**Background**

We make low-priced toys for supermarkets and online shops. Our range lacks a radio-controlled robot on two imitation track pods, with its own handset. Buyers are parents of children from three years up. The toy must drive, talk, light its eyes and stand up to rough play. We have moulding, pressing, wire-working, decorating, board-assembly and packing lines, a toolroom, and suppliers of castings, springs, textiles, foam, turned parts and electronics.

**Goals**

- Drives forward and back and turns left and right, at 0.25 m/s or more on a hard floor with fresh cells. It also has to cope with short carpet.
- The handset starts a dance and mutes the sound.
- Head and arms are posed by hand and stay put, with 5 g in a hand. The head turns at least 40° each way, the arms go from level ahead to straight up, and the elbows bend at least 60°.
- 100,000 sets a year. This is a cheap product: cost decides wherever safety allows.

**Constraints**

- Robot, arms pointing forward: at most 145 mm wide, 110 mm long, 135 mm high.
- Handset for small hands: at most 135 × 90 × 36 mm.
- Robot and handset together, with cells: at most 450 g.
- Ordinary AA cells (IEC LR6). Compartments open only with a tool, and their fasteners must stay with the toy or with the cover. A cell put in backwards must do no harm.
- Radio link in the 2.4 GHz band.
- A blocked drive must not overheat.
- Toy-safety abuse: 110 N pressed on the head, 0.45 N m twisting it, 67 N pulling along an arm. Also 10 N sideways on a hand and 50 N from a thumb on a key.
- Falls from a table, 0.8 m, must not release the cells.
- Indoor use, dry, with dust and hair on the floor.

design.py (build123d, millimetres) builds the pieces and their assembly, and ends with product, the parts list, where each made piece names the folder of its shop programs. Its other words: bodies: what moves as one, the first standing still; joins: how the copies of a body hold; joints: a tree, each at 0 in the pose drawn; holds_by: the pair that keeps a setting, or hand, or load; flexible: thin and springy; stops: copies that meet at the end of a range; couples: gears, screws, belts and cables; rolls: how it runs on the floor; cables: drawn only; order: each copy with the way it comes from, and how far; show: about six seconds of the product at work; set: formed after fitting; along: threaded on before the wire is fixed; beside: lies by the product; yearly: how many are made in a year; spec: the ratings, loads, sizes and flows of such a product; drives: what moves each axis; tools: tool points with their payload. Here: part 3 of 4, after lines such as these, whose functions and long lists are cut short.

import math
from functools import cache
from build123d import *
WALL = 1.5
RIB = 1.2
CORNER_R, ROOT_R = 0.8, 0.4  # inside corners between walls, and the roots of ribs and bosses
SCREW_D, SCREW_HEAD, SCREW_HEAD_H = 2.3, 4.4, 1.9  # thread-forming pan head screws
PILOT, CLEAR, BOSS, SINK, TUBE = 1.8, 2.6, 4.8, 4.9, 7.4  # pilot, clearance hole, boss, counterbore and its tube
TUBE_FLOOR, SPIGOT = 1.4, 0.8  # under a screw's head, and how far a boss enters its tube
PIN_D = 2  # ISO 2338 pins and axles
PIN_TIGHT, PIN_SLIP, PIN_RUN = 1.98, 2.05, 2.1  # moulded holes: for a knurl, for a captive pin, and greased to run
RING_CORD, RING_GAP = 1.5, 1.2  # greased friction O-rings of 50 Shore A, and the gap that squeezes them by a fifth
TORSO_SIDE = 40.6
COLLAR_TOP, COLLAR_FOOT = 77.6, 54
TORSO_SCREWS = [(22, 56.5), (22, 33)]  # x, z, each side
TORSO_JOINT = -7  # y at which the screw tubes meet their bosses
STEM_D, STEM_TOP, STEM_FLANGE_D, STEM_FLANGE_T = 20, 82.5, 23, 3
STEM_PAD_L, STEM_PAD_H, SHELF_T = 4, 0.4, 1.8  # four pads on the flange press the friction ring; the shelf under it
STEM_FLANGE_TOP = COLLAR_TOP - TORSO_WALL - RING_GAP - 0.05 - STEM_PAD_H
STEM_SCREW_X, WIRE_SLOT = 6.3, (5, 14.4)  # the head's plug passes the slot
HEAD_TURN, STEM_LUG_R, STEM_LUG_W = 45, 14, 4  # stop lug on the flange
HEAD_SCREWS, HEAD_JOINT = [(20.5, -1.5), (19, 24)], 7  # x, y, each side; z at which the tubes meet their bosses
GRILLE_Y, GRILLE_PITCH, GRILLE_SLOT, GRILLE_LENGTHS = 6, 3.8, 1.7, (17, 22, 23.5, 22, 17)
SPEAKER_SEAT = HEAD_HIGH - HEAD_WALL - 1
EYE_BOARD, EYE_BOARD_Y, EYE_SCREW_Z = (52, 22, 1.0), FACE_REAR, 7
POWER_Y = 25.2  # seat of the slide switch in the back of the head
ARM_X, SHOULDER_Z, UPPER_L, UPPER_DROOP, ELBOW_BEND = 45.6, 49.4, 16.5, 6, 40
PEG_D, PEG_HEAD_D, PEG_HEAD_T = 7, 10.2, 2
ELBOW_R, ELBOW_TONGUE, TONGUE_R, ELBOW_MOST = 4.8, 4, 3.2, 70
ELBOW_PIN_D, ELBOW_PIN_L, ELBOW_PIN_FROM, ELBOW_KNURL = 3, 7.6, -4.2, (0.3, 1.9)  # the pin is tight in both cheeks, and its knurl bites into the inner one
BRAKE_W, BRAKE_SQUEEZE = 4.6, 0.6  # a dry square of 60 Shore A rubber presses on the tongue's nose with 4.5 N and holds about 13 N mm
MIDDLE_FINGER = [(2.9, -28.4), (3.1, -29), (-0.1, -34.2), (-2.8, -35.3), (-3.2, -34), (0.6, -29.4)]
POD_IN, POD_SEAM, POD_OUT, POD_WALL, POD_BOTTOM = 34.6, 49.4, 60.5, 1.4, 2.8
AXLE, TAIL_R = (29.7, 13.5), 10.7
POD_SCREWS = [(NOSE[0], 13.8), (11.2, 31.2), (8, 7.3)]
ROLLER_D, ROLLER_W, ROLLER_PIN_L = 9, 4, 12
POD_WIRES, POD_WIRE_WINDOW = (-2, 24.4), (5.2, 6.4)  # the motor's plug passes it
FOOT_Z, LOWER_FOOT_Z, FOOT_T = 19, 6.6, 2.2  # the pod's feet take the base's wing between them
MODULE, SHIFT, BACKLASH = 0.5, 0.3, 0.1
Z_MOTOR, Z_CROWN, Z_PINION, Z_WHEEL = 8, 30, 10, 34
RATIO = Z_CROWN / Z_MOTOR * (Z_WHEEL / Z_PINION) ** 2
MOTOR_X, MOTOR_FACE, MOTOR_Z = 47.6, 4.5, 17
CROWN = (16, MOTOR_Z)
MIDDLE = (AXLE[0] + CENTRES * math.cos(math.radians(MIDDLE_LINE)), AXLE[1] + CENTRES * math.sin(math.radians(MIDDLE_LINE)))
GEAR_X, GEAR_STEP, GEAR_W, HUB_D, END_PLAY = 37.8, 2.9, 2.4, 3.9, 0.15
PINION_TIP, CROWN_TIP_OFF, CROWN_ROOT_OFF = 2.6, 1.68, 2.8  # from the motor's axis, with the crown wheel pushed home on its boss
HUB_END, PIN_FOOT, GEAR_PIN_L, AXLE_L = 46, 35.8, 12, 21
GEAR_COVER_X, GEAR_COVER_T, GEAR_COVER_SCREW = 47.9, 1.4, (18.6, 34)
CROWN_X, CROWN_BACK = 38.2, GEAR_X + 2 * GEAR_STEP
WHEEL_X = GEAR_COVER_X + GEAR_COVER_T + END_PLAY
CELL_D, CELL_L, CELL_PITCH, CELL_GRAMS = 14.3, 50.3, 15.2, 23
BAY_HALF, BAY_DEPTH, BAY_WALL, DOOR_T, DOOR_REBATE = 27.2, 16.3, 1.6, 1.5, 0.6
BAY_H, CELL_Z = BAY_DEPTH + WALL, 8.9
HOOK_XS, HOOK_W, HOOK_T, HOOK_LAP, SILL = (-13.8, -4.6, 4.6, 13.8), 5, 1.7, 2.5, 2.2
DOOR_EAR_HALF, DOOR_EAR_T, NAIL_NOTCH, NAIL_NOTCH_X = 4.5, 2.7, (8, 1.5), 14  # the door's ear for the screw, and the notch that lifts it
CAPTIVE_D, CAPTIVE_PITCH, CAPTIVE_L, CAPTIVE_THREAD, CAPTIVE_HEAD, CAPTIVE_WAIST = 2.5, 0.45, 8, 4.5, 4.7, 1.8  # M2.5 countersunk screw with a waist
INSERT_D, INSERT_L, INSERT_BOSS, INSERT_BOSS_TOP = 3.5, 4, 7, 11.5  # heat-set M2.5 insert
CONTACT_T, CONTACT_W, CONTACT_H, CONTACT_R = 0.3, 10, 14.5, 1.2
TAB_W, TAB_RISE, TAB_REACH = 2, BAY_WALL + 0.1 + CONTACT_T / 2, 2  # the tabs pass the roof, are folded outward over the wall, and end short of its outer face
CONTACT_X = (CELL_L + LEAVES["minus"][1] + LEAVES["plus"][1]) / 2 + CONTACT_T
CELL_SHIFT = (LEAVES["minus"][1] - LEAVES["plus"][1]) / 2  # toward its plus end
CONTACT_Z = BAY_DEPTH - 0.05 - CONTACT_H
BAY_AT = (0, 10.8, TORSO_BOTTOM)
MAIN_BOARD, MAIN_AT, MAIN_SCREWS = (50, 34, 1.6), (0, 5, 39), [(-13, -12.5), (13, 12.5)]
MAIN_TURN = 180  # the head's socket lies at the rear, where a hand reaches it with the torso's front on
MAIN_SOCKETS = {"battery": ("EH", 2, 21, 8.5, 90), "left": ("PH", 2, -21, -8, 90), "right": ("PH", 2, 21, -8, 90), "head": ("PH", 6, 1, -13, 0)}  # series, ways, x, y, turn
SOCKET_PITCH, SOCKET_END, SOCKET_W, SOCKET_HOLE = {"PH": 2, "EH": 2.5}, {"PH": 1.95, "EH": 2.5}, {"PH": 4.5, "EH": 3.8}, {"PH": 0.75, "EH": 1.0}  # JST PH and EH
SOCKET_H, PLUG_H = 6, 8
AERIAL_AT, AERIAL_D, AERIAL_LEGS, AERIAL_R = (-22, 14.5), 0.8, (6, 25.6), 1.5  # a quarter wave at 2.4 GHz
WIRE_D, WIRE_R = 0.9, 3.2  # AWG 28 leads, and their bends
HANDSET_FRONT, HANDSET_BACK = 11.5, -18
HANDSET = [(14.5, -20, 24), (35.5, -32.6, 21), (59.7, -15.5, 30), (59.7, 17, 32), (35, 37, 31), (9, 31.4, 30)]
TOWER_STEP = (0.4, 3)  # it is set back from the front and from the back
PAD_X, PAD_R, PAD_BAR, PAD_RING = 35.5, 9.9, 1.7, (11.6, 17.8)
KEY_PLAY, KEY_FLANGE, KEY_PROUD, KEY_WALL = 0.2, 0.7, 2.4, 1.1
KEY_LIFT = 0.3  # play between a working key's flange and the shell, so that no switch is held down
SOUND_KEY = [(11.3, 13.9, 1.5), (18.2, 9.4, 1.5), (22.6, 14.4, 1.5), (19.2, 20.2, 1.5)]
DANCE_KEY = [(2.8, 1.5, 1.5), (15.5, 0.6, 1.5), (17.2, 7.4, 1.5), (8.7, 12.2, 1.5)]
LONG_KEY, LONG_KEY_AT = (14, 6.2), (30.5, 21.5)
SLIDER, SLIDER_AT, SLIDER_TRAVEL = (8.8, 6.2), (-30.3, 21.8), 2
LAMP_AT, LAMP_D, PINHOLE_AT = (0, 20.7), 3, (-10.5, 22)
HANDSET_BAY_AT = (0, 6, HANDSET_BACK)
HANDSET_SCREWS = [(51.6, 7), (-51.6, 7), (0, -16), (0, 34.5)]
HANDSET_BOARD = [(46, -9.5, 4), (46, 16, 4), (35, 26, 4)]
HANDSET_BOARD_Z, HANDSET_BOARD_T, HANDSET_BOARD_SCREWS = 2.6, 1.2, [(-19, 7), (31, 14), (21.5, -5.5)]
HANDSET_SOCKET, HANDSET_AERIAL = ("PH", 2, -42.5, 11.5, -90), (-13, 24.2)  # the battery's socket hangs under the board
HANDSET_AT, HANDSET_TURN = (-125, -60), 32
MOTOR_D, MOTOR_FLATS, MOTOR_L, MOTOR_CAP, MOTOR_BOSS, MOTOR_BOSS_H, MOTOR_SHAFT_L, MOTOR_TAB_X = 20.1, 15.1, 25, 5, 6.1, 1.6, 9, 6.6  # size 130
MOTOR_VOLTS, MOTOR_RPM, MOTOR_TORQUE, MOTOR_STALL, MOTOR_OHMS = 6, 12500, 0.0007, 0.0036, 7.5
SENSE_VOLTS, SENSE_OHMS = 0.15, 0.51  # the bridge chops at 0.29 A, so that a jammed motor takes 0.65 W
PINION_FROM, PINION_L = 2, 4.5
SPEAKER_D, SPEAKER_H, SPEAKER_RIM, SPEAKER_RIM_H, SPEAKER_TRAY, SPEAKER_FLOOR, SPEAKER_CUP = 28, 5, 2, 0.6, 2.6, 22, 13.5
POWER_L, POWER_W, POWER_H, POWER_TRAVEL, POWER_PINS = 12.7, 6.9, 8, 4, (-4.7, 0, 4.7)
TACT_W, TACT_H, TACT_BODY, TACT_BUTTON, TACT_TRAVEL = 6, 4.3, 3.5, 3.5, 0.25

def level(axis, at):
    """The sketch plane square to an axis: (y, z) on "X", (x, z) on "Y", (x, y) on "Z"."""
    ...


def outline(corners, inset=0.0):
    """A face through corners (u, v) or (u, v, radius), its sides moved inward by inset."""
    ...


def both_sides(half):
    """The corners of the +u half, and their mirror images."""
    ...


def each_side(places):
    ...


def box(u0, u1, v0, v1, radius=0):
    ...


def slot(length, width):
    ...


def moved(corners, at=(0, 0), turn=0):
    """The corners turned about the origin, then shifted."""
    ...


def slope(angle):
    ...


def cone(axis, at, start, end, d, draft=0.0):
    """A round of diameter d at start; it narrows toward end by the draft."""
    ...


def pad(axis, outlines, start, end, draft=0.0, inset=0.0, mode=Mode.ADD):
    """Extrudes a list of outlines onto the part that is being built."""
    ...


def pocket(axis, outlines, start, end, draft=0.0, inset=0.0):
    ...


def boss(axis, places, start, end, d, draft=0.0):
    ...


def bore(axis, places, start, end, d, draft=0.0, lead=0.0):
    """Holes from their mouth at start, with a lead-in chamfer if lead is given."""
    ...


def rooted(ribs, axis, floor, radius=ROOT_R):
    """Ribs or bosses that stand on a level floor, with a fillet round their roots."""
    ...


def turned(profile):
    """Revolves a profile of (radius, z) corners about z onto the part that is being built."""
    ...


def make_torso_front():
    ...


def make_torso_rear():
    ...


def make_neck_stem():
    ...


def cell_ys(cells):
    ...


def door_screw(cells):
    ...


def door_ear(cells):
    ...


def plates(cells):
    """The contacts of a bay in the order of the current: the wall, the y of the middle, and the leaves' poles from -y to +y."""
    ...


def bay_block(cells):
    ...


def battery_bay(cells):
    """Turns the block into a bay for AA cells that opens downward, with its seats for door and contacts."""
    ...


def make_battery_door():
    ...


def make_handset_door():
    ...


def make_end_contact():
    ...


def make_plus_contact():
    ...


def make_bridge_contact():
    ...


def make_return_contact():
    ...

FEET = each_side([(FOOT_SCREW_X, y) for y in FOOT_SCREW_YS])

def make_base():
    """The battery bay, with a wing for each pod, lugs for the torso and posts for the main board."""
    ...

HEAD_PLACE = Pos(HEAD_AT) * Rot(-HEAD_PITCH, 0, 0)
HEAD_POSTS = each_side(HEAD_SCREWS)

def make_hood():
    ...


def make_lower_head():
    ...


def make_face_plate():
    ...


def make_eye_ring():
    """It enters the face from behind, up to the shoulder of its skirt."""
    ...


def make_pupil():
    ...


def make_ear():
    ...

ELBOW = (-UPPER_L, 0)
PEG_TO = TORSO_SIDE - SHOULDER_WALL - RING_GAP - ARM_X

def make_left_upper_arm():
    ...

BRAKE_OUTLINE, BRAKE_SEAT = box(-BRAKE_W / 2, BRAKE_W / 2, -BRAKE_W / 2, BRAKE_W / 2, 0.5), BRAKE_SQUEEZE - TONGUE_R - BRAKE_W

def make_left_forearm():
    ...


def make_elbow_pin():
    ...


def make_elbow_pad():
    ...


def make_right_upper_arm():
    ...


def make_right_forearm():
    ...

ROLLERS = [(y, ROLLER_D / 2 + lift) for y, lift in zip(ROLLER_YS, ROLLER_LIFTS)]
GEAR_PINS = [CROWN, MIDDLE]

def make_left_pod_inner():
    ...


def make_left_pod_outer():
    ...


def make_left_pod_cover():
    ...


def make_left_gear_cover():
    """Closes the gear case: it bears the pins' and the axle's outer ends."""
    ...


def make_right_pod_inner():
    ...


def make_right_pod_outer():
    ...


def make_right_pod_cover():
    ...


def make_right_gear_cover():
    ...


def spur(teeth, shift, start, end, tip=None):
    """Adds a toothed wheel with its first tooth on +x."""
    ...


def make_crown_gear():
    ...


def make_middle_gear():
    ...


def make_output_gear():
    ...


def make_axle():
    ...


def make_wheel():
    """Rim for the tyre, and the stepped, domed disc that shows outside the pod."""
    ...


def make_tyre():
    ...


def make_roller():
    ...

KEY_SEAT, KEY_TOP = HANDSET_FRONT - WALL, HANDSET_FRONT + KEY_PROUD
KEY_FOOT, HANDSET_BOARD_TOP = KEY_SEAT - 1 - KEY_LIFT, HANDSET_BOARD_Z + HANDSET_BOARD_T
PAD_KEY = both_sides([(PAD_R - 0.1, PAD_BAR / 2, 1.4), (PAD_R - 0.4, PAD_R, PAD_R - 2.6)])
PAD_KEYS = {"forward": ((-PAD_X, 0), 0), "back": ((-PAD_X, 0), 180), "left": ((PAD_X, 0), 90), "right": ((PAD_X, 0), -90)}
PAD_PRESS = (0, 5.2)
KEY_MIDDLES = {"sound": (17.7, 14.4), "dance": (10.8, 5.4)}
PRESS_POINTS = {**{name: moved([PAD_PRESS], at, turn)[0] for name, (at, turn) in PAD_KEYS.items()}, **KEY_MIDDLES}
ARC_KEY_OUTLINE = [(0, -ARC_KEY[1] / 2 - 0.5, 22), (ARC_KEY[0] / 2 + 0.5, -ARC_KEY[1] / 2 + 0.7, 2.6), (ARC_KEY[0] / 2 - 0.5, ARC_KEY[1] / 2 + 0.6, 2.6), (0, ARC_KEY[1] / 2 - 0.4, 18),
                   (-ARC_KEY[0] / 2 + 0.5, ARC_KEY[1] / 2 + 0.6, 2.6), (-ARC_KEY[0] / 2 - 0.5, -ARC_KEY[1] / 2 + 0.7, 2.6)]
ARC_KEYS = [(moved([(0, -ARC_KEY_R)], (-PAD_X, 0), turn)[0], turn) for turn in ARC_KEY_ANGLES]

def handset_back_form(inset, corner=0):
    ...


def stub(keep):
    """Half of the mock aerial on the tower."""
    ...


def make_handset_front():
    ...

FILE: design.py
@cache
def make_handset_back():
    floor = HANDSET_BACK + WALL
    with BuildPart() as bay:
        with Locations(HANDSET_BAY_AT):
            bay_block(2)
        pad("Z", [box(side * (BAY_HALF + 1), side * (PAD_X + 5), y - 0.5, y + 0.5) for y in (PAD_PRESS[1], -PAD_PRESS[1]) for side in (1, -1)],
            HANDSET_BOARD_Z - 0.1, HANDSET_BACK + 1, -0.5)  # ribs under the board take the thumbs' force
    with BuildPart() as shell:
        add(handset_back_form(0))
        add(stub(Keep.BOTTOM))
        with BuildPart(mode=Mode.SUBTRACT):
            add(handset_back_form(WALL, CORNER_R))
            for at, foot in zip(HANDSET_SCREWS, (floor, floor, floor, floor + TOWER_STEP[1])):
                add(rooted(cone("Z", at, 0, foot, TUBE, -0.5), "Z", foot), mode=Mode.SUBTRACT)
        add(rooted(bay.part, "Z", floor, SILL - WALL - 0.1))  # the fillet ends under the hooks' sill
        with Locations(HANDSET_BAY_AT):
            pad("Z", [door_ear(2)], 0, DOOR_EAR_T + RIB, inset=-WALL)
            battery_bay(2)
        bore("Z", HANDSET_SCREWS, -SPIGOT - TUBE_FLOOR, HANDSET_BACK, SINK, -0.5)
        bore("Z", HANDSET_SCREWS, 0, -SPIGOT, BOSS + 0.15)
        bore("Z", HANDSET_SCREWS, 0, -5, CLEAR)
    return shell.part


def key(corners, press=None):
    """A hollow key cap with a flange behind the front shell, and a plunger if it works a switch."""
    flange = KEY_SEAT - KEY_LIFT if press else KEY_SEAT
    with BuildPart() as cap:
        pad("Z", [corners], flange, KEY_TOP, 1)
        fillet(cap.faces().sort_by(Axis.Z)[-1].edges(), 0.5)
        pad("Z", [corners], KEY_FOOT, flange, inset=-KEY_FLANGE)
        pocket("Z", [corners], KEY_FOOT, KEY_TOP - KEY_WALL - 0.2, 1, KEY_WALL)
        if press:
            boss("Z", [press], HANDSET_BOARD_TOP + TACT_H, KEY_TOP - KEY_WALL, 2.4, -1)
    return cap.part


@cache
def make_direction_key():
    with BuildPart() as cap:
        add(key(PAD_KEY, PAD_PRESS))
        pad("Z", [[(-2.8, 3.4), (2.8, 3.4), (0, 7)]], KEY_TOP, KEY_TOP + 0.2)  # a raised arrow for the thumb
    return cap.part


@cache
def make_sound_key():
    return key(SOUND_KEY, KEY_MIDDLES["sound"])


@cache
def make_dance_key():
    return key(DANCE_KEY, KEY_MIDDLES["dance"])


@cache
def make_long_key():
    return key(slot(*LONG_KEY))


@cache
def make_curved_key():
    return key(ARC_KEY_OUTLINE)


@cache
def make_slider():
    corners = box(-SLIDER[0] / 2, SLIDER[0] / 2, -SLIDER[1] / 2, SLIDER[1] / 2, 2.4)
    with BuildPart() as cap:
        pad("Z", [corners], KEY_SEAT - KEY_LIFT, KEY_TOP - 0.4, 1)
        fillet(cap.faces().sort_by(Axis.Z)[-1].edges(), 0.5)
        pad("Z", [box(-SLIDER[0] / 2 - SLIDER_TRAVEL - 0.5, SLIDER[0] / 2 + SLIDER_TRAVEL + 0.5, -SLIDER[1] / 2 - KEY_FLANGE, SLIDER[1] / 2 + KEY_FLANGE, 2)], KEY_FOOT, KEY_SEAT - KEY_LIFT)
        pocket("Z", [box(side * 2, side * 3.4, -1.8, 1.8, 0.6) for side in (1, -1)], KEY_FOOT, KEY_TOP - 0.4 - KEY_WALL, 1)
        pocket("Z", [box(-0.98, 0.98, -0.73, 0.73)], KEY_FOOT, HANDSET_BOARD_TOP + 7.7)  # on the switch's 2 x 1.5 lever; the flange keeps it captive
    return cap.part


@cache
def make_aerial():
    with BuildPart() as aerial:
        with BuildLine() as path:
            FilletPolyline((0, 0, 0), (0, 0, AERIAL_LEGS[0]), (AERIAL_LEGS[1], 0, AERIAL_LEGS[0]), radius=AERIAL_R)
        with BuildSketch():
            Circle(AERIAL_D / 2)
        sweep(path=path.line)
    return aerial.part


# ---- bare circuit boards ----
def socket_pins(series, ways, x=0, y=0, turn=0):
    return moved([((k - (ways - 1) / 2) * SOCKET_PITCH[series], 0) for k in range(ways)], (x, y), turn)


MAIN_OUTLINE = box(-MAIN_BOARD[0] / 2, MAIN_BOARD[0] / 2, -MAIN_BOARD[1] / 2, MAIN_BOARD[1] / 2, 2)
EYE_OUTLINE = box(-EYE_BOARD[0] / 2, EYE_BOARD[0] / 2, -EYE_BOARD[1] / 2, EYE_BOARD[1] / 2, 8)
EYE_SCREWS, EYE_LEADS = [(0, EYE_SCREW_Z), (0, -EYE_SCREW_Z)], [(1.5, 0), (-1.5, 0)]
MOUNT_HOLE, LEAD_HOLE, PIN_HOLE = 2.7, 1.0, 0.9
SLIDE_PINS = moved([(-2.5, 0), (0, 0), (2.5, 0)], SLIDER_AT)
LAMP_PINS = moved([(-1.27, 0), (1.27, 0)], LAMP_AT)


def bare_board(corners, thickness, holes, sockets=()):
    with BuildPart() as board:
        pad("Z", [corners], 0, thickness)
        for d, places in holes.items():
            bore("Z", places, 0, thickness, d)
        for series, *place in sockets:
            bore("Z", socket_pins(series, *place), 0, thickness, SOCKET_HOLE[series])
    return board.part

@cache
def make_main_board():
    return bare_board(MAIN_OUTLINE, MAIN_BOARD[2], {MOUNT_HOLE: MAIN_SCREWS, LEAD_HOLE: [AERIAL_AT]}, MAIN_SOCKETS.values())


@cache
def make_eye_board():
    return bare_board(EYE_OUTLINE, EYE_BOARD[2], {MOUNT_HOLE: EYE_SCREWS, LEAD_HOLE: EYE_LEADS})


@cache
def make_handset_board():
    return bare_board(both_sides(HANDSET_BOARD), HANDSET_BOARD_T, {MOUNT_HOLE: HANDSET_BOARD_SCREWS, LEAD_HOLE: [HANDSET_AERIAL], PIN_HOLE: SLIDE_PINS + LAMP_PINS}, [HANDSET_SOCKET])


# ---- bought parts ----
@cache
def make_screw(length):
    """Thread-forming pan head screw with a cross recess."""
    with BuildPart() as screw:
        turned([(0, -length), (0.25, -length), (SCREW_D / 2, 1.8 - length), (SCREW_D / 2, 0), (SCREW_HEAD / 2, 0), (SCREW_HEAD / 2, SCREW_HEAD_H, 0.9), (0, SCREW_HEAD_H)])
        pocket("Z", [box(-1.2, 1.2, -0.25, 0.25), box(-0.25, 0.25, -1.2, 1.2)], SCREW_HEAD_H, 0.8)
    return screw.part


@cache
def make_door_screw():
    """Captive countersunk screw with a cross recess: its shank is waisted between head and thread."""
    thread, tip = CAPTIVE_THREAD - CAPTIVE_L, -CAPTIVE_L
    with BuildPart() as screw:
        turned([(0, tip), (CAPTIVE_WAIST / 2, tip), (CAPTIVE_D / 2, tip + 0.6), (CAPTIVE_D / 2, thread), (CAPTIVE_WAIST / 2, thread),
                (CAPTIVE_WAIST / 2, (CAPTIVE_WAIST - CAPTIVE_HEAD) / 2), (CAPTIVE_HEAD / 2, 0), (0, 0)])
        pocket("Z", [box(-1.1, 1.1, -0.25, 0.25), box(-0.25, 0.25, -1.1, 1.1)], 0, -0.9)
    return screw.part


@cache
def make_insert():
    with BuildPart() as insert:
        boss("Z", [(0, 0)], 0, -INSERT_L, INSERT_D)
        bore("Z", [(0, 0)], 0, -INSERT_L, CAPTIVE_D)
    return insert.part


@cache
def make_pin(length):
    with BuildPart() as pin:
        boss("Z", [(0, 0)], 0, length, PIN_D)
        chamfer(pin.edges().filter_by(GeomType.CIRCLE), 0.2)
    return pin.part


@cache
def make_o_ring(inner, cord=RING_CORD):
    with BuildPart() as ring:
        Torus((inner + cord) / 2, cord / 2)
    return ring.part


@cache
def make_cell():
    with BuildPart() as cell:
        turned([(0, 0), (CELL_D / 2, 0, 0.5), (CELL_D / 2, CELL_L - 1.2, 0.5), (2.55, CELL_L - 1.2), (2.55, CELL_L), (0, CELL_L)])
    return cell.part


@cache
def make_motor():
    with BuildPart() as motor:
        for top, length, less in ((0, MOTOR_L - MOTOR_CAP, 0), (MOTOR_CAP - MOTOR_L, MOTOR_CAP, 1)):  # can and end cap
            with BuildSketch(level("Z", top)):
                Circle((MOTOR_D - less) / 2)
                Rectangle(MOTOR_D, MOTOR_FLATS - less, mode=Mode.INTERSECT)
            extrude(amount=-length)
        fillet(motor.faces().sort_by(Axis.Z)[-1].edges(), 0.9)
        boss("Z", [(0, 0)], -MOTOR_L - 1.5, MOTOR_BOSS_H, MOTOR_BOSS)
        pad("Z", [box(x - 0.2, x + 0.2, -1, 1) for x in (MOTOR_TAB_X, -MOTOR_TAB_X)], -MOTOR_L, -MOTOR_L - 3)
        bore("Z", [(0, 0)], MOTOR_BOSS_H, -MOTOR_BOSS_H - 1, PIN_D + 0.04)
    return motor.part


@cache
def make_motor_shaft():
    with BuildPart() as shaft:
        boss("Z", [(0, 0)], -MOTOR_BOSS_H - 0.9, MOTOR_SHAFT_L, PIN_D)
        chamfer(shaft.edges().group_by(Axis.Z)[-1], 0.2)
    return shaft.part


@cache
def make_motor_pinion():
    with BuildPart() as pinion:
        spur(Z_MOTOR, SHIFT, PINION_FROM, PINION_FROM + PINION_L, PINION_TIP)
        bore("Z", [(0, 0)], PINION_FROM, PINION_FROM + PINION_L, PIN_TIGHT)
    return pinion.part


@cache
def make_speaker_basket():
    mouth, floor, top = SPEAKER_D / 2 - SPEAKER_RIM - 0.8, SPEAKER_FLOOR / 2, -SPEAKER_RIM_H
    with BuildPart() as basket:
        turned([(0, -SPEAKER_TRAY), (floor, -SPEAKER_TRAY), (mouth, top), (SPEAKER_D / 2 - SPEAKER_RIM, top), (SPEAKER_D / 2 - SPEAKER_RIM, 0), (SPEAKER_D / 2, 0), (SPEAKER_D / 2, top - 0.5),
                (mouth + 0.5, top - 0.5), (floor + 0.4, -SPEAKER_TRAY - 0.5), (SPEAKER_CUP / 2, -SPEAKER_TRAY - 0.5), (SPEAKER_CUP / 2, -SPEAKER_H, 0.5), (0, -SPEAKER_H)])
        with PolarLocations((SPEAKER_CUP + SPEAKER_FLOOR) / 4, 6):
            Cylinder(1.1, 10, mode=Mode.SUBTRACT)
        pad("Z", [box(-2.6, 2.6, SPEAKER_CUP / 2 + 0.3, floor - 0.3)], -SPEAKER_TRAY - 0.5, -SPEAKER_TRAY - 1.1)  # solder pads
    return basket.part


@cache
def make_speaker_cone():
    edge, top, low = SPEAKER_D / 2 - SPEAKER_RIM - 0.02, -SPEAKER_RIM_H, 0.6 - SPEAKER_TRAY
    path = [(0, low + 1.2), (2.4, low + 1.2), (4.9, low), (edge - 2.8, top), (edge, top)]
    with BuildPart() as diaphragm:
        turned(path + [(r, z + 0.25) for r, z in path[::-1]])
    return diaphragm.part


def slide_switch_body(length, width, high, lever, travel, pins, pin):
    with BuildPart() as body:
        pad("Z", [box(-length / 2 + 0.2, length / 2 - 0.2, -width / 2 + 0.2, width / 2 - 0.2)], 0, high)
        pad("Z", [box(-length / 2, length / 2, -width / 2, width / 2)], 0.8, high)
        pocket("Z", [box(-(lever[0] + travel) / 2 - 0.1, (lever[0] + travel) / 2 + 0.1, -lever[1] / 2 - 0.1, lever[1] / 2 + 0.1)], high, high - 1)
        pad("Z", [box(x - pin / 2, x + pin / 2, -0.2, 0.2) for x in pins], 0, -3.2)
    return body.part


def slide_switch_lever(high, lever, travel):
    """The lever, at the -x end of its travel."""
    with BuildPart() as knob:
        pad("Z", [moved(box(-lever[0] / 2, lever[0] / 2, -lever[1] / 2, lever[1] / 2), (-travel / 2, 0))], high - 0.95, high + 4)
    return knob.part


def make_power_switch():
    return slide_switch_body(POWER_L, POWER_W, POWER_H, (4, 3), POWER_TRAVEL, POWER_PINS, 1.2)


def make_power_lever():
    return slide_switch_lever(POWER_H, (4, 3), POWER_TRAVEL)


def make_handset_switch():
    return slide_switch_body(8.5, 3.7, 3.5, (2, 1.5), SLIDER_TRAVEL, (-2.5, 0, 2.5), 0.6)


def make_handset_lever():
    return slide_switch_lever(3.5, (2, 1.5), SLIDER_TRAVEL)


@cache
def make_tact_switch():
    with BuildPart() as body:
        pad("Z", [box(-TACT_W / 2, TACT_W / 2, -TACT_W / 2, TACT_W / 2)], 0, TACT_BODY)
        pad("Z", [box(-4.5, 4.5, y - 0.35, y + 0.35) for y in (2.25, -2.25)], 0, 0.3)
        bore("Z", [(0, 0)], TACT_BODY, TACT_BODY - 1.3, TACT_BUTTON + 0.2)
    return body.part


@cache
def make_tact_button():
    with BuildPart() as button:
        boss("Z", [(0, 0)], TACT_BODY - 0.8, TACT_H, TACT_BUTTON)
        chamfer(button.faces().sort_by(Axis.Z)[-1].edges(), 0.15)
    return button.part


def make_lamp():
    """A 3 mm LED that stands on its legs behind the handset's front."""
    with BuildPart() as lamp:
        turned([(0, 2.6), (1.9, 2.6), (1.9, 3.6), (LAMP_D / 2, 3.6), (LAMP_D / 2, 7.8, LAMP_D / 2 - 0.1), (0, 7.8)])
        boss("Z", [(1.27, 0), (-1.27, 0)], -2.4, 2.6, PIN_HOLE - 0.1)
    return lamp.part


def socket_outline(series, ways):
    half = (ways - 1) * SOCKET_PITCH[series] / 2 + SOCKET_END[series]
    return box(-half, half, -SOCKET_W[series] / 2, SOCKET_W[series] / 2)


@cache
def make_socket(series, ways):
    """JST top-entry header; the slot in its wall keys the plug."""
    with BuildPart() as socket:
        pad("Z", [socket_outline(series, ways)], 0, SOCKET_H)
        pocket("Z", [socket_outline(series, ways)], SOCKET_H, 1.5, inset=0.5)
        pocket("Z", [box(-0.6, 0.6, 0, SOCKET_W[series])], SOCKET_H, 1.5)
        boss("Z", socket_pins(series, ways), 0, -3.2, SOCKET_HOLE[series] - 0.1)
    return socket.part


@cache
def make_plug(series, ways):
    with BuildPart() as plug:
        pad("Z", [socket_outline(series, ways)], 1.5, SOCKET_H + 0.2, inset=0.49)
        pad("Z", [box(-0.5, 0.5, 0, SOCKET_W[series] / 2)], 2, SOCKET_H + 0.2)
        pad("Z", [socket_outline(series, ways)], SOCKET_H + 0.2, PLUG_H)
    return plug.part


# ---- places ----
SIDES = {"left": 1, "right": -1}
DOWN = Rot(180, 0, 0)


def across(side, x, at, turn=0.0):
    """A place at (y, z) in a pod or arm, with z pointing outward."""
    return Location(Plane((side * x, *at), x_dir=(0, math.cos(math.radians(turn)), math.sin(math.radians(turn))), z_dir=(side, 0, 0)))


def meshing(driver, phase, follower):
    """The angle of a wheel's first tooth, if the pinion that drives it has its own at phase."""
    line = math.degrees(math.atan2(follower[1] - driver[1], follower[0] - driver[0]))
    return line + 180 + 180 / Z_WHEEL - (phase - line) * Z_PINION / Z_WHEEL


CROWN_PHASE = 180 + 180 / Z_CROWN
MIDDLE_PHASE = meshing(CROWN, CROWN_PHASE, MIDDLE)
OUTPUT_PHASE = meshing(MIDDLE, MIDDLE_PHASE, AXLE)
MOTORS = [Pos(side * MOTOR_X, MOTOR_FACE, MOTOR_Z) * Rot(-90, 0, 0) for side in SIDES.values()]
SHOULDERS = [Pos(side * ARM_X, 0, SHOULDER_Z) * Rot(UPPER_DROOP, 0, 0) for side in SIDES.values()]
ELBOWS = [shoulder * Pos(0, *ELBOW) * Rot(-ELBOW_BEND, 0, 0) for shoulder in SHOULDERS]
HANDSET_PLACE = Pos(*HANDSET_AT, -outline(both_sides(HANDSET)).bounding_box().min.Y) * Rot(0, 0, HANDSET_TURN) * Rot(90, 0, 0)
BAYS = [(Pos(BAY_AT), 3), (HANDSET_PLACE * Pos(HANDSET_BAY_AT), 2)]
MAIN_PLACE = Pos(MAIN_AT) * Rot(0, 0, MAIN_TURN)
MAIN_TOP = MAIN_PLACE * Pos(0, 0, MAIN_BOARD[2])
SOCKETS = {name: MAIN_TOP * Pos(x, y) * Rot(0, 0, turn) for name, (*_, x, y, turn) in MAIN_SOCKETS.items()}
SOCKETS["handset"] = HANDSET_PLACE * Pos(*HANDSET_SOCKET[2:4], HANDSET_BOARD_Z) * Rot(0, 0, HANDSET_SOCKET[4]) * DOWN
EYE_BOARD_PLACE = HEAD_PLACE * Pos(0, EYE_BOARD_Y + EYE_BOARD[2], 0) * Rot(90, 0, 0)
POWER_PLACE = HEAD_PLACE * Pos(0, POWER_Y, 0) * Rot(-90, 0, 0)
SPEAKER_PLACE = HEAD_PLACE * Pos(0, GRILLE_Y, SPEAKER_SEAT)
HANDSET_TOP = HANDSET_PLACE * Pos(0, 0, HANDSET_BOARD_TOP)
TACT_TURNS = {"forward": 0, "back": 0, "left": 90, "right": 90, "sound": 0, "dance": 0}
TACTS = [HANDSET_TOP * Pos(at) * Rot(0, 0, TACT_TURNS[name]) for name, at in PRESS_POINTS.items()]


def on_wall(bay, side, y):
    """A contact's place on the +x or -x wall of a bay."""
    return bay * Location(Plane((side * CONTACT_X, y, CONTACT_Z), x_dir=(0, 0, 1), z_dir=(-side, 0, 0)))


def contact_places(*poles):
    """Where the plates stand whose leaves, seen from the cells, have these poles."""
    return [on_wall(bay, side, y) for bay, cells in BAYS for side, y, leaves in plates(cells) if leaves[::side] == poles]


END_CONTACTS, PLUS_CONTACTS = contact_places("minus"), contact_places("plus")
CELLS = [bay * Pos((-1) ** k * (CELL_SHIFT - CELL_L / 2), y, CELL_Z) * Rot(0, (-1) ** k * 90, 0) for bay, cells in BAYS for k, y in enumerate(cell_ys(cells))]
DOOR_SCREWS = [bay * Pos(door_screw(cells)) * DOWN for bay, cells in BAYS]
LONG_SCREWS = {
    "pod": [across(side, GEAR_COVER_X - TUBE_FLOOR, at) * DOWN for side in SIDES.values() for at in POD_SCREWS],
    "foot": [Pos(*at, FOOT_Z + FOOT_T) for at in FEET],
    "lower foot": [Pos(*at, LOWER_FOOT_Z - FOOT_T) * DOWN for at in FEET],
    "torso": [Pos(x, TORSO_JOINT + TUBE_FLOOR, z) * Rot(-90, 0, 0) for x, z in each_side(TORSO_SCREWS)],
    "neck": [Pos(x, y, STEM_TOP + WALL) for x, y in each_side([(STEM_SCREW_X, 0)])],
    "head": [HEAD_PLACE * Pos(*at, HEAD_JOINT - SPIGOT - TUBE_FLOOR) * DOWN for at in HEAD_POSTS],
    "handset": [HANDSET_PLACE * Pos(*at, -SPIGOT - TUBE_FLOOR) * DOWN for at in HANDSET_SCREWS],
    "main board": [MAIN_TOP * Pos(at) for at in MAIN_SCREWS],
}
SHORT_SCREWS = {
    "gear cover": [across(side, GEAR_COVER_X + GEAR_COVER_T, GEAR_COVER_SCREW) for side in SIDES.values()],
    "eye board": [EYE_BOARD_PLACE * Pos(at) * DOWN for at in EYE_SCREWS],
    "handset board": [HANDSET_PLACE * Pos(*at, HANDSET_BOARD_Z) * DOWN for at in HANDSET_BOARD_SCREWS],
}


if __name__ == "__main__":
    assembly = Compound(children=[
        Location() * make_base(),  # Base-1
        Location() * make_torso_front(),  # Torso front-1
        Location() * make_torso_rear(),  # Torso rear-1
        Pos(BAY_AT) * make_battery_door(),  # Battery door-1
        MAIN_PLACE * make_main_board(),  # Main board-1
        SOCKETS["battery"] * make_socket("EH", 2),  # Battery socket-1
        SOCKETS["battery"] * make_plug("EH", 2),  # Battery plug-1
        *[SOCKETS[name] * make_socket("PH", 2) for name in ("left", "right", "handset")],  # Socket
        *[SOCKETS[name] * make_plug("PH", 2) for name in ("left", "right", "handset")],  # Plug
        SOCKETS["head"] * make_socket("PH", 6),  # Head socket-1
        SOCKETS["head"] * make_plug("PH", 6),  # Head plug-1
        MAIN_PLACE * Pos(*AERIAL_AT, -0.6) * make_aerial(),  # Aerial-1
        Location() * make_left_pod_inner(),  # Left inner pod shell-1
        Location() * make_left_pod_outer(),  # Left outer pod shell-1
        Location() * make_left_pod_cover(),  # Left pod cover-1
        Location() * make_left_gear_cover(),  # Left gear cover-1
        Location() * make_right_pod_inner(),  # Right inner pod shell-1
        Location() * make_right_pod_outer(),  # Right outer pod shell-1
        Location() * make_right_pod_cover(),  # Right pod cover-1
        Location() * make_right_gear_cover(),  # Right gear cover-1
        *[place * make_motor() for place in MOTORS],  # Motor
        *[place * make_motor_shaft() for place in MOTORS],  # Motor shaft
        *[place * make_motor_pinion() for place in MOTORS],  # Motor pinion
        *[across(side, CROWN_X, CROWN, CROWN_PHASE) * make_crown_gear() for side in SIDES.values()],  # Crown gear
        *[across(side, GEAR_X, MIDDLE, MIDDLE_PHASE) * make_middle_gear() for side in SIDES.values()],  # Middle gear
        *[across(side, GEAR_X, AXLE, OUTPUT_PHASE) * make_output_gear() for side in SIDES.values()],  # Output gear
        *[across(side, PIN_FOOT, at) * make_pin(GEAR_PIN_L) for side in SIDES.values() for at in GEAR_PINS],  # Gear pin
        *[across(side, PIN_FOOT, AXLE) * make_axle() for side in SIDES.values()],  # Axle
        *[across(side, WHEEL_X, AXLE) * make_wheel() for side in SIDES.values()],  # Wheel
        *[across(side, WHEEL_X, AXLE) * make_tyre() for side in SIDES.values()],  # Tyre
        *[across(side, POD_SEAM, at) * make_roller() for side in SIDES.values() for at in ROLLERS],  # Roller
        *[across(side, POD_SEAM - ROLLER_PIN_L / 2, at) * make_pin(ROLLER_PIN_L) for side in SIDES.values() for at in ROLLERS],  # Roller pin
        Location() * make_neck_stem(),  # Neck stem-1
        Pos(0, 0, STEM_FLANGE_TOP + STEM_PAD_H + RING_GAP / 2) * make_o_ring(STEM_D),  # Neck ring-1
        HEAD_PLACE * make_lower_head(),  # Lower head shell-1
        HEAD_PLACE * make_hood(),  # Hood-1
        HEAD_PLACE * make_face_plate(),  # Face-1
        *[HEAD_PLACE * Rot(0, turn, 0) * make_eye_ring() for turn in (0, 180)],  # Eye ring
        *[HEAD_PLACE * Rot(0, turn, 0) * make_pupil() for turn in (0, 180)],  # Pupil
        *[HEAD_PLACE * Rot(0, turn, 0) * make_ear() for turn in (0, 180)],  # Ear
        EYE_BOARD_PLACE * make_eye_board(),  # Eye board-1
        SPEAKER_PLACE * make_speaker_basket(),  # Speaker-1
        SPEAKER_PLACE * make_speaker_cone(),  # Speaker cone-1
        POWER_PLACE * make_power_switch(),  # Power switch-1
        POWER_PLACE * make_power_lever(),  # Power lever-1
        SHOULDERS[0] * make_left_upper_arm(),  # Left upper arm-1
        SHOULDERS[1] * make_right_upper_arm(),  # Right upper arm-1
        ELBOWS[0] * make_left_forearm(),  # Left forearm-1
        ELBOWS[1] * make_right_forearm(),  # Right forearm-1
        *[place * across(side, ELBOW_PIN_FROM, (0, 0)) * make_elbow_pin() for side, place in zip(SIDES.values(), ELBOWS)],  # Elbow pin
        *[place * across(1, -ELBOW_TONGUE / 2, (BRAKE_SEAT + BRAKE_W / 2, 0)) * make_elbow_pad() for place in ELBOWS],  # Elbow pad
        *[across(side, ARM_X + PEG_TO + RING_GAP / 2, (0, SHOULDER_Z)) * make_o_ring(PEG_D) for side in SIDES.values()],  # Shoulder ring
        HANDSET_PLACE * make_handset_front(),  # Handset front-1
        HANDSET_PLACE * make_handset_back(),  # Handset back-1
        BAYS[1][0] * make_handset_door(),  # Handset door-1
        HANDSET_PLACE * Pos(0, 0, HANDSET_BOARD_Z) * make_handset_board(),  # Handset board-1
        *[HANDSET_PLACE * Pos(at) * Rot(0, 0, turn) * make_direction_key() for at, turn in PAD_KEYS.values()],  # Direction key
        HANDSET_PLACE * make_sound_key(),  # Sound key-1
        HANDSET_PLACE * make_dance_key(),  # Dance key-1
        HANDSET_PLACE * Pos(LONG_KEY_AT) * make_long_key(),  # Long key-1
        *[HANDSET_PLACE * Pos(at) * Rot(0, 0, turn) * make_curved_key() for at, turn in ARC_KEYS],  # Curved key
        HANDSET_PLACE * Pos(SLIDER_AT) * Pos(-SLIDER_TRAVEL / 2, 0) * make_slider(),  # Slider-1
        HANDSET_TOP * Pos(SLIDER_AT) * make_handset_switch(),  # Handset switch-1
        HANDSET_TOP * Pos(SLIDER_AT) * make_handset_lever(),  # Handset lever-1
        *[place * make_tact_switch() for place in TACTS],  # Key switch
        *[place * make_tact_button() for place in TACTS],  # Key button
        HANDSET_TOP * Pos(LAMP_AT) * make_lamp(),  # Lamp-1
        HANDSET_PLACE * Pos(*HANDSET_AERIAL, HANDSET_BOARD_Z - 0.6) * make_aerial(),  # Aerial-2
        *[place * make_end_contact() for place in END_CONTACTS],  # End contact
        *[place * make_plus_contact() for place in PLUS_CONTACTS],  # Plus contact
        *[place * make_bridge_contact() for place in contact_places("plus", "minus")],  # Bridge contact
        *[place * make_return_contact() for place in contact_places("minus", "plus")],  # Return contact
        *[place * make_cell() for place in CELLS],  # Cell
        *[place * make_screw(8) for places in LONG_SCREWS.values() for place in places],  # Long screw
        *[place * make_screw(6) for places in SHORT_SCREWS.values() for place in places],  # Short screw
        *[place * make_door_screw() for place in DOOR_SCREWS],  # Door screw
        *[place * Pos(0, 0, -DOOR_EAR_T) * make_insert() for place in DOOR_SCREWS],  # Door insert
    ])


# ---- the product ----
def point(place, at=(0, 0, 0)):
    return [round(v, 3) for v in (place * Pos(at)).position]


def way(place, along):
    return [round(v, 5) for v in (place * Pos(along)).position - place.position]


def copies(name, *numbers):
    return [f"{name}-{n}" for n in numbers]


def numbered(name, groups):
    """The copies' names for each group of screws."""
    count = iter(range(1, 100))
    return {use: [f"{name}-{next(count)}" for _ in places] for use, places in groups.items()}


def put(names, along, travel):
    return {"put": [names] if isinstance(names, str) else names, "from": list(along), "travel": travel}


def lead(colour, corners, bodies=None):
    """A wire along straight runs between corners, bent at WIRE_R; bodies names the body of each corner."""
    points, through = [Vector(c) for c in corners], []
    for k, (at, body) in enumerate(zip(points, bodies or ["frame"] * len(points))):
        a = (points[max(k, 1)] - points[max(k, 1) - 1]).normalized()
        b = (points[min(k + 1, len(points) - 1)] - points[min(k + 1, len(points) - 1) - 1]).normalized()
        run = WIRE_R * slope(a.get_angle(b) / 2)
        for spot, along in [(at - a * run, a), (at + b * run, b)][:1 + (run > 0.05)]:
            through.append([body, [round(v, 2) for v in spot], [round(v, 3) for v in along]])
    return {"d": WIRE_D, "finish": f"{colour} plastic", "through": through}


def at_plug(name, pin, above=0.0):
    series, ways, *_ = MAIN_SOCKETS.get(name, HANDSET_SOCKET)
    return point(SOCKETS[name], (*socket_pins(series, ways)[pin], PLUG_H + above))


def into_plug(name, pin):
    return [at_plug(name, pin, WIRE_R + 0.4), at_plug(name, pin)]


def motor_leads(name, side):
    tab, (y, z) = MOTOR_FACE - MOTOR_L - 2.2, POD_WIRES
    runs = [[(MOTOR_X - MOTOR_TAB_X, tab, MOTOR_Z + 1), (38.3, tab - 0.4, 23), (38.2, y - 0.6, z - 0.8), (30.9, y - 0.6, z - 0.8)],
            [(MOTOR_X + MOTOR_TAB_X, tab, MOTOR_Z + 1), (MOTOR_X + MOTOR_TAB_X - 3, tab, 22.6), (39, tab, 23.7), (38.6, y + 0.6, z + 0.6), (30.9, y + 0.6, z + 0.6)]]
    return [lead(colour, [(side * x, *rest) for x, *rest in run] + [(side * 30.9, y + pin, 36), (side * 29, *into_plug(name, pin)[0][1:]), *into_plug(name, pin)])
            for pin, (colour, run) in enumerate(zip(("red", "black"), runs))]


def head_lead(pin, colour, angle, corners):
    """From the head plug up the neck, in a loop for the head's turn and the hand that plugs it in, to corners in the head."""
    x, y = moved([(1.5, 0)], (0, 0), angle)[0]
    start = at_plug("head", pin)
    below = [start, at_plug("head", pin, 7), (start[0], y - 14, 55), (x + 0.5 * start[0], y - 14, 62), (x, y, 63), (x, y, 69.5)]
    inside = [(x, y, STEM_TOP + 5)] + [point(HEAD_PLACE, c) for c in corners]
    return lead(colour, below + inside, ["frame"] * len(below) + ["head"] * len(inside))


TAB_TOP = (CONTACT_H + TAB_RISE + CONTACT_T / 2, 0, 0.3 - TAB_REACH)
MINUS_TAGS, PLUS_TAGS = ([point(place, TAB_TOP) for place in places] for places in (END_CONTACTS, PLUS_CONTACTS))
PAST_FENCE = BAY_HALF + BAY_WALL + WIRE_D / 2  # the plus lead runs forward outside the fins
SPEAKER_PAD = (GRILLE_Y + (SPEAKER_CUP + SPEAKER_FLOOR) / 4, SPEAKER_SEAT - SPEAKER_TRAY - 1.1)


def handset_lead(pin, colour, tag, corners):
    """It lies in a loop in the left lobe, so that it is plugged in with the shells side by side."""
    return lead(colour, [tag, *[point(HANDSET_PLACE, c) for c in corners], *into_plug("handset", pin)])


LONG, SHORT = numbered("Long screw", LONG_SCREWS), numbered("Short screw", SHORT_SCREWS)
UP, UNDER, REARWARD = (0, 0, 1), (0, 0, -1), (0, 1, 0)
HEAD_UP, HEAD_UNDER, HEAD_BACK, HEAD_AHEAD = (way(HEAD_PLACE, v) for v in (UP, UNDER, REARWARD, (0, -1, 0)))
TO_USER, FROM_BEHIND = way(HANDSET_PLACE, UP), way(HANDSET_PLACE, UNDER)
KEYS = dict(zip(PRESS_POINTS, copies("Direction key", 1, 2, 3, 4) + ["Sound key-1", "Dance key-1"]))
ON_MAIN_BOARD = ["Battery socket-1", *copies("Socket", 1, 2), "Head socket-1", "Aerial-1"]
DUMMY_KEYS = ["Long key-1", "Curved key-1", "Curved key-2"]
CONTACTS = {"Base-1": ["End contact-1", "Bridge contact-1", "Return contact-1", "Plus contact-1"], "Handset back-1": ["End contact-2", "Bridge contact-2", "Plus contact-2"]}
SHOULDER_RANGE, ELBOW_RANGE = [-180.5, 44], [ELBOW_BEND - ELBOW_MOST, ELBOW_BEND]
SUPPLY_VOLTS, GEAR_YIELD = 4.5, 0.7


def pod_steps(name, n):
    out, inward, Name = (SIDES[name], 0, 0), (-SIDES[name], 0, 0), name.title()
    return [
        {"group": f"{name} axle", "steps": [{"put": [f"Axle-{n}"]}, put(f"Output gear-{n}", inward, 14)]},
        {"group": f"{name} motor", "steps": [{"put": [f"Motor-{n}", f"Motor shaft-{n}"]}, put(f"Motor pinion-{n}", REARWARD, 10)]},
        {"group": f"{name} wheel", "steps": [{"put": [f"Wheel-{n}"]}, put(f"Tyre-{n}", out, 18)]},
        {"group": f"{name} pod", "steps": [
            {"put": [f"{Name} inner pod shell-1"]}, put(copies("Gear pin", 2 * n - 1, 2 * n) + copies("Roller pin", 2 * n - 1, 2 * n), out, 22),
            put(f"@{name} axle", out, 20), put(f"Middle gear-{n}", out, 26), put(f"Crown gear-{n}", out, 24), put(f"@{name} motor", out, 26),
            put(f"{Name} gear cover-1", out, 20), put(SHORT["gear cover"][n - 1], out, 20), put(f"@{name} wheel", out, 16),
            put(copies("Roller", 2 * n - 1, 2 * n), out, 14), put(f"{Name} outer pod shell-1", out, 22), put(f"{Name} pod cover-1", UP, 30),
            put(LONG["pod"][3 * n - 3:3 * n], inward, 28)]},
    ]


def arm_steps(name, n):
    behind, inward, Name = way(ELBOWS[n - 1], REARWARD), (-SIDES[name], 0, 0), name.title()
    return {"group": f"{name} arm", "steps": [{"put": [f"{Name} forearm-1"]}, put(f"Elbow pad-{n}", behind, 14), put(f"{Name} upper arm-1", behind, 14),
                                              put(f"Elbow pin-{n}", inward, 12), put(f"Shoulder ring-{n}", inward, 6)]}


def door_steps(name, k):
    """The hooks go in first; the door swings shut on them, and takes its screw."""
    bay, cells = BAYS[k]
    swing = {"at": point(bay, (0, -cells * CELL_PITCH / 2 + 0.15, 0)), "axis": way(bay, (-1, 0, 0)), "angle": 25}
    return [{**put(name, way(bay, (0, 1, -slope(25))), 12), "turn": swing}, put(f"Door screw-{k + 1}", way(bay, UNDER), 12)]


def made(folder, material, finish):
    return {"folder": folder, "material": material, "finish": finish}


PINK, BLACK, WHITE = "#f7b3cc plastic", "#1c1c1e plastic", "white plastic"
MOTOR = f"small brushed DC motor 130, {MOTOR_VOLTS} V, {MOTOR_RPM} rpm"
SPEAKER, TACT = "small loudspeaker 28 x 5, 32 ohm, 0.25 W", "tactile switch 6 x 6 x 4.3, surface mount, 1.6 N"
POWER_SWITCH, SMALL_SWITCH = "slide switch SPDT, 3 A, 12.7 x 6.9, 4 mm travel, lever 4", "slide switch SPDT, 0.3 A, 8.5 x 3.7, 2 mm travel, lever 4"

product = {
    "name": "Remote-controlled toy robot on track pods",
    "yearly": 100000,
    "pieces": {
        "Base": made("base", "ABS", BLACK),
        "Torso front": made("torso_front", "ABS", PINK),
        "Torso rear": made("torso_rear", "ABS", PINK),
        "Battery door": made("battery_door", "ABS", BLACK),
        "Neck stem": made("neck_stem", "ABS", BLACK),
        "Lower head shell": made("lower_head", "ABS", PINK),
        "Hood": made("hood", "ABS", PINK),
        "Face": made("face_plate", "ABS", "#0e0e10 plastic"),
        "Eye ring": made("eye_ring", "PC", "#8ff5e0 plastic"),
        "Pupil": made("pupil", "ABS", "#0e0e10 plastic"),
        "Ear": made("ear", "ABS", BLACK),
        **{f"{name.title()} {piece}": made(f"{name}_{folder}", "ABS", BLACK) for name in SIDES for piece, folder in (
            ("inner pod shell", "pod_inner"), ("outer pod shell", "pod_outer"), ("pod cover", "pod_cover"), ("gear cover", "gear_cover"), ("upper arm", "upper_arm"), ("forearm", "forearm"))},
        "Crown gear": made("crown_gear", "acetal (POM)", WHITE),
        "Middle gear": made("middle_gear", "PA6", WHITE),
        "Output gear": made("output_gear", "acetal (POM)", WHITE),
        "Axle": made("axle", "cold-heading steel C10C", "nickel"),
        "Elbow pin": made("elbow_pin", "cold-heading steel C10C", "blackened steel"),
        "Elbow pad": made("elbow_pad", "rubber EPDM", "black rubber"),
        "Wheel": made("wheel", "ABS", BLACK),
        "Tyre": made("tyre", "TPE", "black rubber"),
        "Roller": made("roller", "acetal (POM)", BLACK),
        "Handset front": made("handset_front", "ABS", "#2c2c2e plastic"),
        "Handset back": made("handset_back", "ABS", "#2c2c2e plastic"),
        "Handset door": made("handset_door", "ABS", "#2c2c2e plastic"),
        "Direction key": made("direction_key", "ABS", PINK),
        "Sound key": made("sound_key", "ABS", PINK),
        "Dance key": made("dance_key", "ABS", PINK),
        "Long key": made("long_key", "ABS", PINK),
        "Curved key": made("curved_key", "ABS", PINK),
        "Slider": made("slider", "ABS", PINK),
        **{f"{kind.title()} contact": {**made(f"{kind}_contact", "stainless spring steel 301", "nickel"), "flexible": True, "set": True} for kind in ("end", "plus", "bridge", "return")},
        "Aerial": made("aerial", "copper", "tin"),
        "Main board": made("main_board", "FR4", "green"),
        "Eye board": made("eye_board", "FR4", "white"),
        "Handset board": made("handset_board", "FR4", "green"),
        "Motor": {"bought": MOTOR, "material": "steel", "finish": "zinc steel", "grams": 16.6},
        "Motor shaft": {"bought": MOTOR, "material": "steel", "finish": "steel", "grams": 0.27},
        "Motor pinion": {"bought": "motor pinion, module 0.5, 8 teeth, for a 2 mm shaft", "material": "PA6", "finish": WHITE, "grams": 0.05},
        "Gear pin": {"bought": f"ISO2338 2x{GEAR_PIN_L}"},

        "Roller pin": {"bought": f"ISO2338 2x{ROLLER_PIN_L}"},
        "Neck ring": {"bought": f"ORING {STEM_D}x{RING_CORD}"},
        "Shoulder ring": {"bought": f"ORING {PEG_D}x{RING_CORD}"},
        "Speaker": {"bought": SPEAKER, "material": "zinc steel", "finish": "zinc steel", "grams": 5.3},
        "Speaker cone": {"bought": SPEAKER, "material": "paper or polyester film", "finish": "black", "grams": 0.16, "flexible": True},
        "Power switch": {"bought": POWER_SWITCH, "material": "zinc steel", "finish": "zinc steel", "grams": 1.54},
        "Power lever": {"bought": POWER_SWITCH, "material": "pom", "finish": "black plastic", "grams": 0.3},
        "Handset switch": {"bought": SMALL_SWITCH, "material": "zinc steel", "finish": "zinc steel", "grams": 0.24},
        "Handset lever": {"bought": SMALL_SWITCH, "material": "pom", "finish": "black plastic", "grams": 0.04},
        "Key switch": {"bought": TACT, "material": "pa6", "finish": "black plastic", "grams": 0.25},
        "Key button": {"bought": TACT, "material": "pom", "finish": "grey plastic", "grams": 0.025},
        "Lamp": {"bought": "red LED 3 mm, 2 V 5 mA, on 2.6 mm stand-off legs", "material": "epoxy", "finish": "#8a2040 plastic", "grams": 0.1},
        "Socket": {"bought": "JST PH header B2B-PH-K, 2 A", "material": "PA6", "finish": WHITE, "grams": 0.15},
        "Plug": {"bought": "JST PH plug PHR-2, 2 A", "material": "PA6", "finish": WHITE, "grams": 0.1},
        "Battery socket": {"bought": "JST EH header B2B-EH-A, 3 A", "material": "PA6", "finish": WHITE, "grams": 0.2},
        "Battery plug": {"bought": "JST EH plug EHR-2, 3 A", "material": "PA6", "finish": WHITE, "grams": 0.1},
        "Head socket": {"bought": "JST PH header B6B-PH-K, 2 A", "material": "PA6", "finish": WHITE, "grams": 0.4},
        "Head plug": {"bought": "JST PH plug PHR-6, 2 A", "material": "PA6", "finish": WHITE, "grams": 0.3},
        "Cell": {"bought": "CELL AA", "grams": CELL_GRAMS},
        "Long screw": {"bought": "TAPPING 2.3x8"},
        "Short screw": {"bought": "TAPPING 2.3x6"},
        "Door screw": {"bought": "captive countersunk screw M2.5 x 8, waisted to 1.8, with 4.5 of thread", "material": "steel", "finish": "zinc steel", "grams": 0.3,
                       "threads": [{"male": True, "d": CAPTIVE_D, "pitch": CAPTIVE_PITCH, "from": [0, 0, CAPTIVE_THREAD - CAPTIVE_L], "to": [0, 0, -CAPTIVE_L]}]},
        "Door insert": {"bought": f"INSERT M{CAPTIVE_D}x{INSERT_L}"},
    },
    "bodies": {
        "frame": ["Base-1"],
        "head": ["Neck stem-1", "Neck ring-1", "Lower head shell-1", "Hood-1", "Face-1", "Eye board-1", "Speaker-1", "Speaker cone-1", "Power switch-1",
                 *copies("Eye ring", 1, 2), *copies("Pupil", 1, 2), *copies("Ear", 1, 2), *LONG["neck"], *LONG["head"], *SHORT["eye board"]],
        "power lever": ["Power lever-1"],
        **{body: members for n, name in enumerate(SIDES, 1) for body, members in {
            f"{name} wheel": [f"Axle-{n}", f"Output gear-{n}", f"Wheel-{n}", f"Tyre-{n}"],
            f"{name} middle gear": [f"Middle gear-{n}"],
            f"{name} crown gear": [f"Crown gear-{n}"],
            f"{name} rotor": [f"Motor shaft-{n}", f"Motor pinion-{n}"],
            f"{name} front roller": [f"Roller-{2 * n - 1}"],
            f"{name} middle roller": [f"Roller-{2 * n}"],
            f"{name} upper arm": [f"{name.title()} upper arm-1", f"Shoulder ring-{n}"],
            f"{name} forearm": [f"{name.title()} forearm-1", f"Elbow pin-{n}", f"Elbow pad-{n}"]}.items()},
        **{f"{name} key": [cap, f"Key button-{n}"] for n, (name, cap) in enumerate(KEYS.items(), 1)},  # a cap only rests on its button, whose spring returns it
        "handset slider": ["Slider-1", "Handset lever-1"],
    },
    "joins": [
        *[join for n, Name in enumerate(("Left", "Right"), 1) for join in (
            [f"Motor pinion-{n}", f"Motor shaft-{n}", "press"], [f"Output gear-{n}", f"Axle-{n}", "press"], [f"Wheel-{n}", f"Axle-{n}", "press"],
            [f"Elbow pin-{n}", f"{Name} forearm-1", "press"], *[[pin, f"{Name} inner pod shell-1", "press"] for pin in copies("Gear pin", 2 * n - 1, 2 * n)],
            [f"Tyre-{n}", f"Wheel-{n}", "snap"],  # stretched over the rim's bead
            [f"Eye ring-{n}", "Face-1", "glue"], [f"Pupil-{n}", f"Eye ring-{n}", "glue"])],
        ["Speaker-1", "Hood-1", "glue"],
        *[[contact, shell, "stake"] for shell, contacts in CONTACTS.items() for contact in contacts],
        *[[f"Door insert-{n}", shell, "press"] for n, shell in enumerate(CONTACTS, 1)],  # pressed in hot
        *[[part, "Main board-1", "solder"] for part in ON_MAIN_BOARD],
        *[[f"Plug-{n}", f"Socket-{n}", "press"] for n in (1, 2, 3)], *[[f"{lead_to} plug-1", f"{lead_to} socket-1", "press"] for lead_to in ("Battery", "Head")],  # friction locks that pull apart by hand
        *[[part, "Handset board-1", "solder"] for part in copies("Key switch", *range(1, 7)) + ["Handset switch-1", "Lamp-1", "Aerial-2", "Socket-3"]],
        *[[cap, "Handset front-1", "glue"] for cap in DUMMY_KEYS],
        ["Slider-1", "Handset lever-1", "press"],
    ],
    "joints": [
        *[joint for n, (name, side) in enumerate(SIDES.items(), 1) for joint in (
            *[{"name": f"{name} {part}", "type": "hinge", "on": "frame", "moves": f"{name} {part}", "at": [side * x, *at], "axis": [1, 0, 0]} for part, x, at in (
                ("wheel", GEAR_COVER_X, AXLE), ("middle gear", GEAR_X + GEAR_STEP, MIDDLE), ("crown gear", CROWN_BACK, CROWN),
                ("front roller", POD_SEAM, ROLLERS[0]), ("middle roller", POD_SEAM, ROLLERS[1]))],
            {"name": f"{name} rotor", "type": "hinge", "on": "frame", "moves": f"{name} rotor", "at": point(MOTORS[n - 1]), "axis": [0, 1, 0]},
            {"name": f"{name} shoulder", "type": "hinge", "on": "frame", "moves": f"{name} upper arm", "at": [side * TORSO_SIDE, 0, SHOULDER_Z], "axis": [1, 0, 0],
             "range": SHOULDER_RANGE, "holds_by": [f"Shoulder ring-{n}", "Torso front-1"]},
            {"name": f"{name} elbow", "type": "hinge", "on": f"{name} upper arm", "moves": f"{name} forearm", "at": point(ELBOWS[n - 1]), "axis": [1, 0, 0],
             "range": ELBOW_RANGE, "holds_by": [f"Elbow pad-{n}", f"{name.title()} upper arm-1"]})],
        {"name": "head turn", "type": "hinge", "on": "frame", "moves": "head", "at": [0, 0, COLLAR_TOP], "axis": [0, 0, 1], "range": [-HEAD_TURN, HEAD_TURN],
         "holds_by": ["Neck ring-1", "Torso front-1"]},
        {"name": "power", "type": "slide", "on": "head", "moves": "power lever", "at": point(POWER_PLACE, (0, 0, POWER_H)), "axis": [1, 0, 0], "range": [0, POWER_TRAVEL],
         "holds_by": ["Power lever-1", "Power switch-1"]},
        {"name": "handset power", "type": "slide", "on": "frame", "moves": "handset slider", "at": point(HANDSET_TOP, (*SLIDER_AT, 3.5)), "axis": way(HANDSET_PLACE, (1, 0, 0)),
         "range": [0, SLIDER_TRAVEL], "holds_by": ["Handset lever-1", "Handset switch-1"]},
        *[{"name": f"{name} key", "type": "slide", "on": "frame", "moves": f"{name} key", "at": point(place, (0, 0, TACT_H)), "axis": FROM_BEHIND, "range": [0, TACT_TRAVEL]}
          for name, place in zip(KEYS, TACTS)],
    ],
    "stops": [
        *[{"joint": "head turn", "at": end, "between": ["Neck stem-1", "Torso front-1"]} for end in (-HEAD_TURN, HEAD_TURN)],
        *[{"joint": f"{name} {joint}", "at": end, "between": [f"{name.title()} {piece}-1" for piece in pair]} for name in SIDES for joint, end, pair in (
            ("shoulder", SHOULDER_RANGE[0], ("forearm", "inner pod shell")), ("shoulder", SHOULDER_RANGE[1], ("forearm", "pod cover")),
            *[("elbow", end, ("forearm", "upper arm")) for end in ELBOW_RANGE])],
    ],
    "couples": [couple for n, (name, side) in enumerate(SIDES.items(), 1) for couple in (
        {"follows": f"{name} middle gear", "drive": f"{name} wheel", "ratio": -Z_WHEEL / Z_PINION, "between": [f"Middle gear-{n}", f"Output gear-{n}"]},
        {"follows": f"{name} crown gear", "drive": f"{name} middle gear", "ratio": -Z_WHEEL / Z_PINION, "between": [f"Crown gear-{n}", f"Middle gear-{n}"]},
        {"follows": f"{name} rotor", "drive": f"{name} crown gear", "ratio": -side * Z_CROWN / Z_MOTOR, "between": [f"Motor pinion-{n}", f"Crown gear-{n}"]})],
    "drives": [{"joint": f"{name} wheel", "by": [f"Motor-{n}", f"Motor shaft-{n}"], "brake": False,
                "rated": round(MOTOR_TORQUE * SUPPLY_VOLTS / MOTOR_VOLTS * RATIO * GEAR_YIELD, 3),
                "peak": round(MOTOR_STALL * SENSE_VOLTS / SENSE_OHMS * MOTOR_OHMS / MOTOR_VOLTS * RATIO * GEAR_YIELD, 3),
                "speed": round(6 * MOTOR_RPM * SUPPLY_VOLTS / MOTOR_VOLTS / RATIO)} for n, name in enumerate(SIDES, 1)],
    "tools": [{"on": f"{name.title()} forearm-1", "at": point(place, (0, MIDDLE_FINGER[3][1], 0)), "payload_kg": 0.005} for name, place in zip(SIDES, ELBOWS)],
    "rolls": {"along": [0, -1, 0], "wheels": [wheel for n, name in enumerate(SIDES, 1) for wheel in (
        [f"{name} wheel", f"Tyre-{n}"], [f"{name} front roller", f"Roller-{2 * n - 1}"], [f"{name} middle roller", f"Roller-{2 * n}"])]},
    "beside": ["Handset front-1", "Handset back-1"],
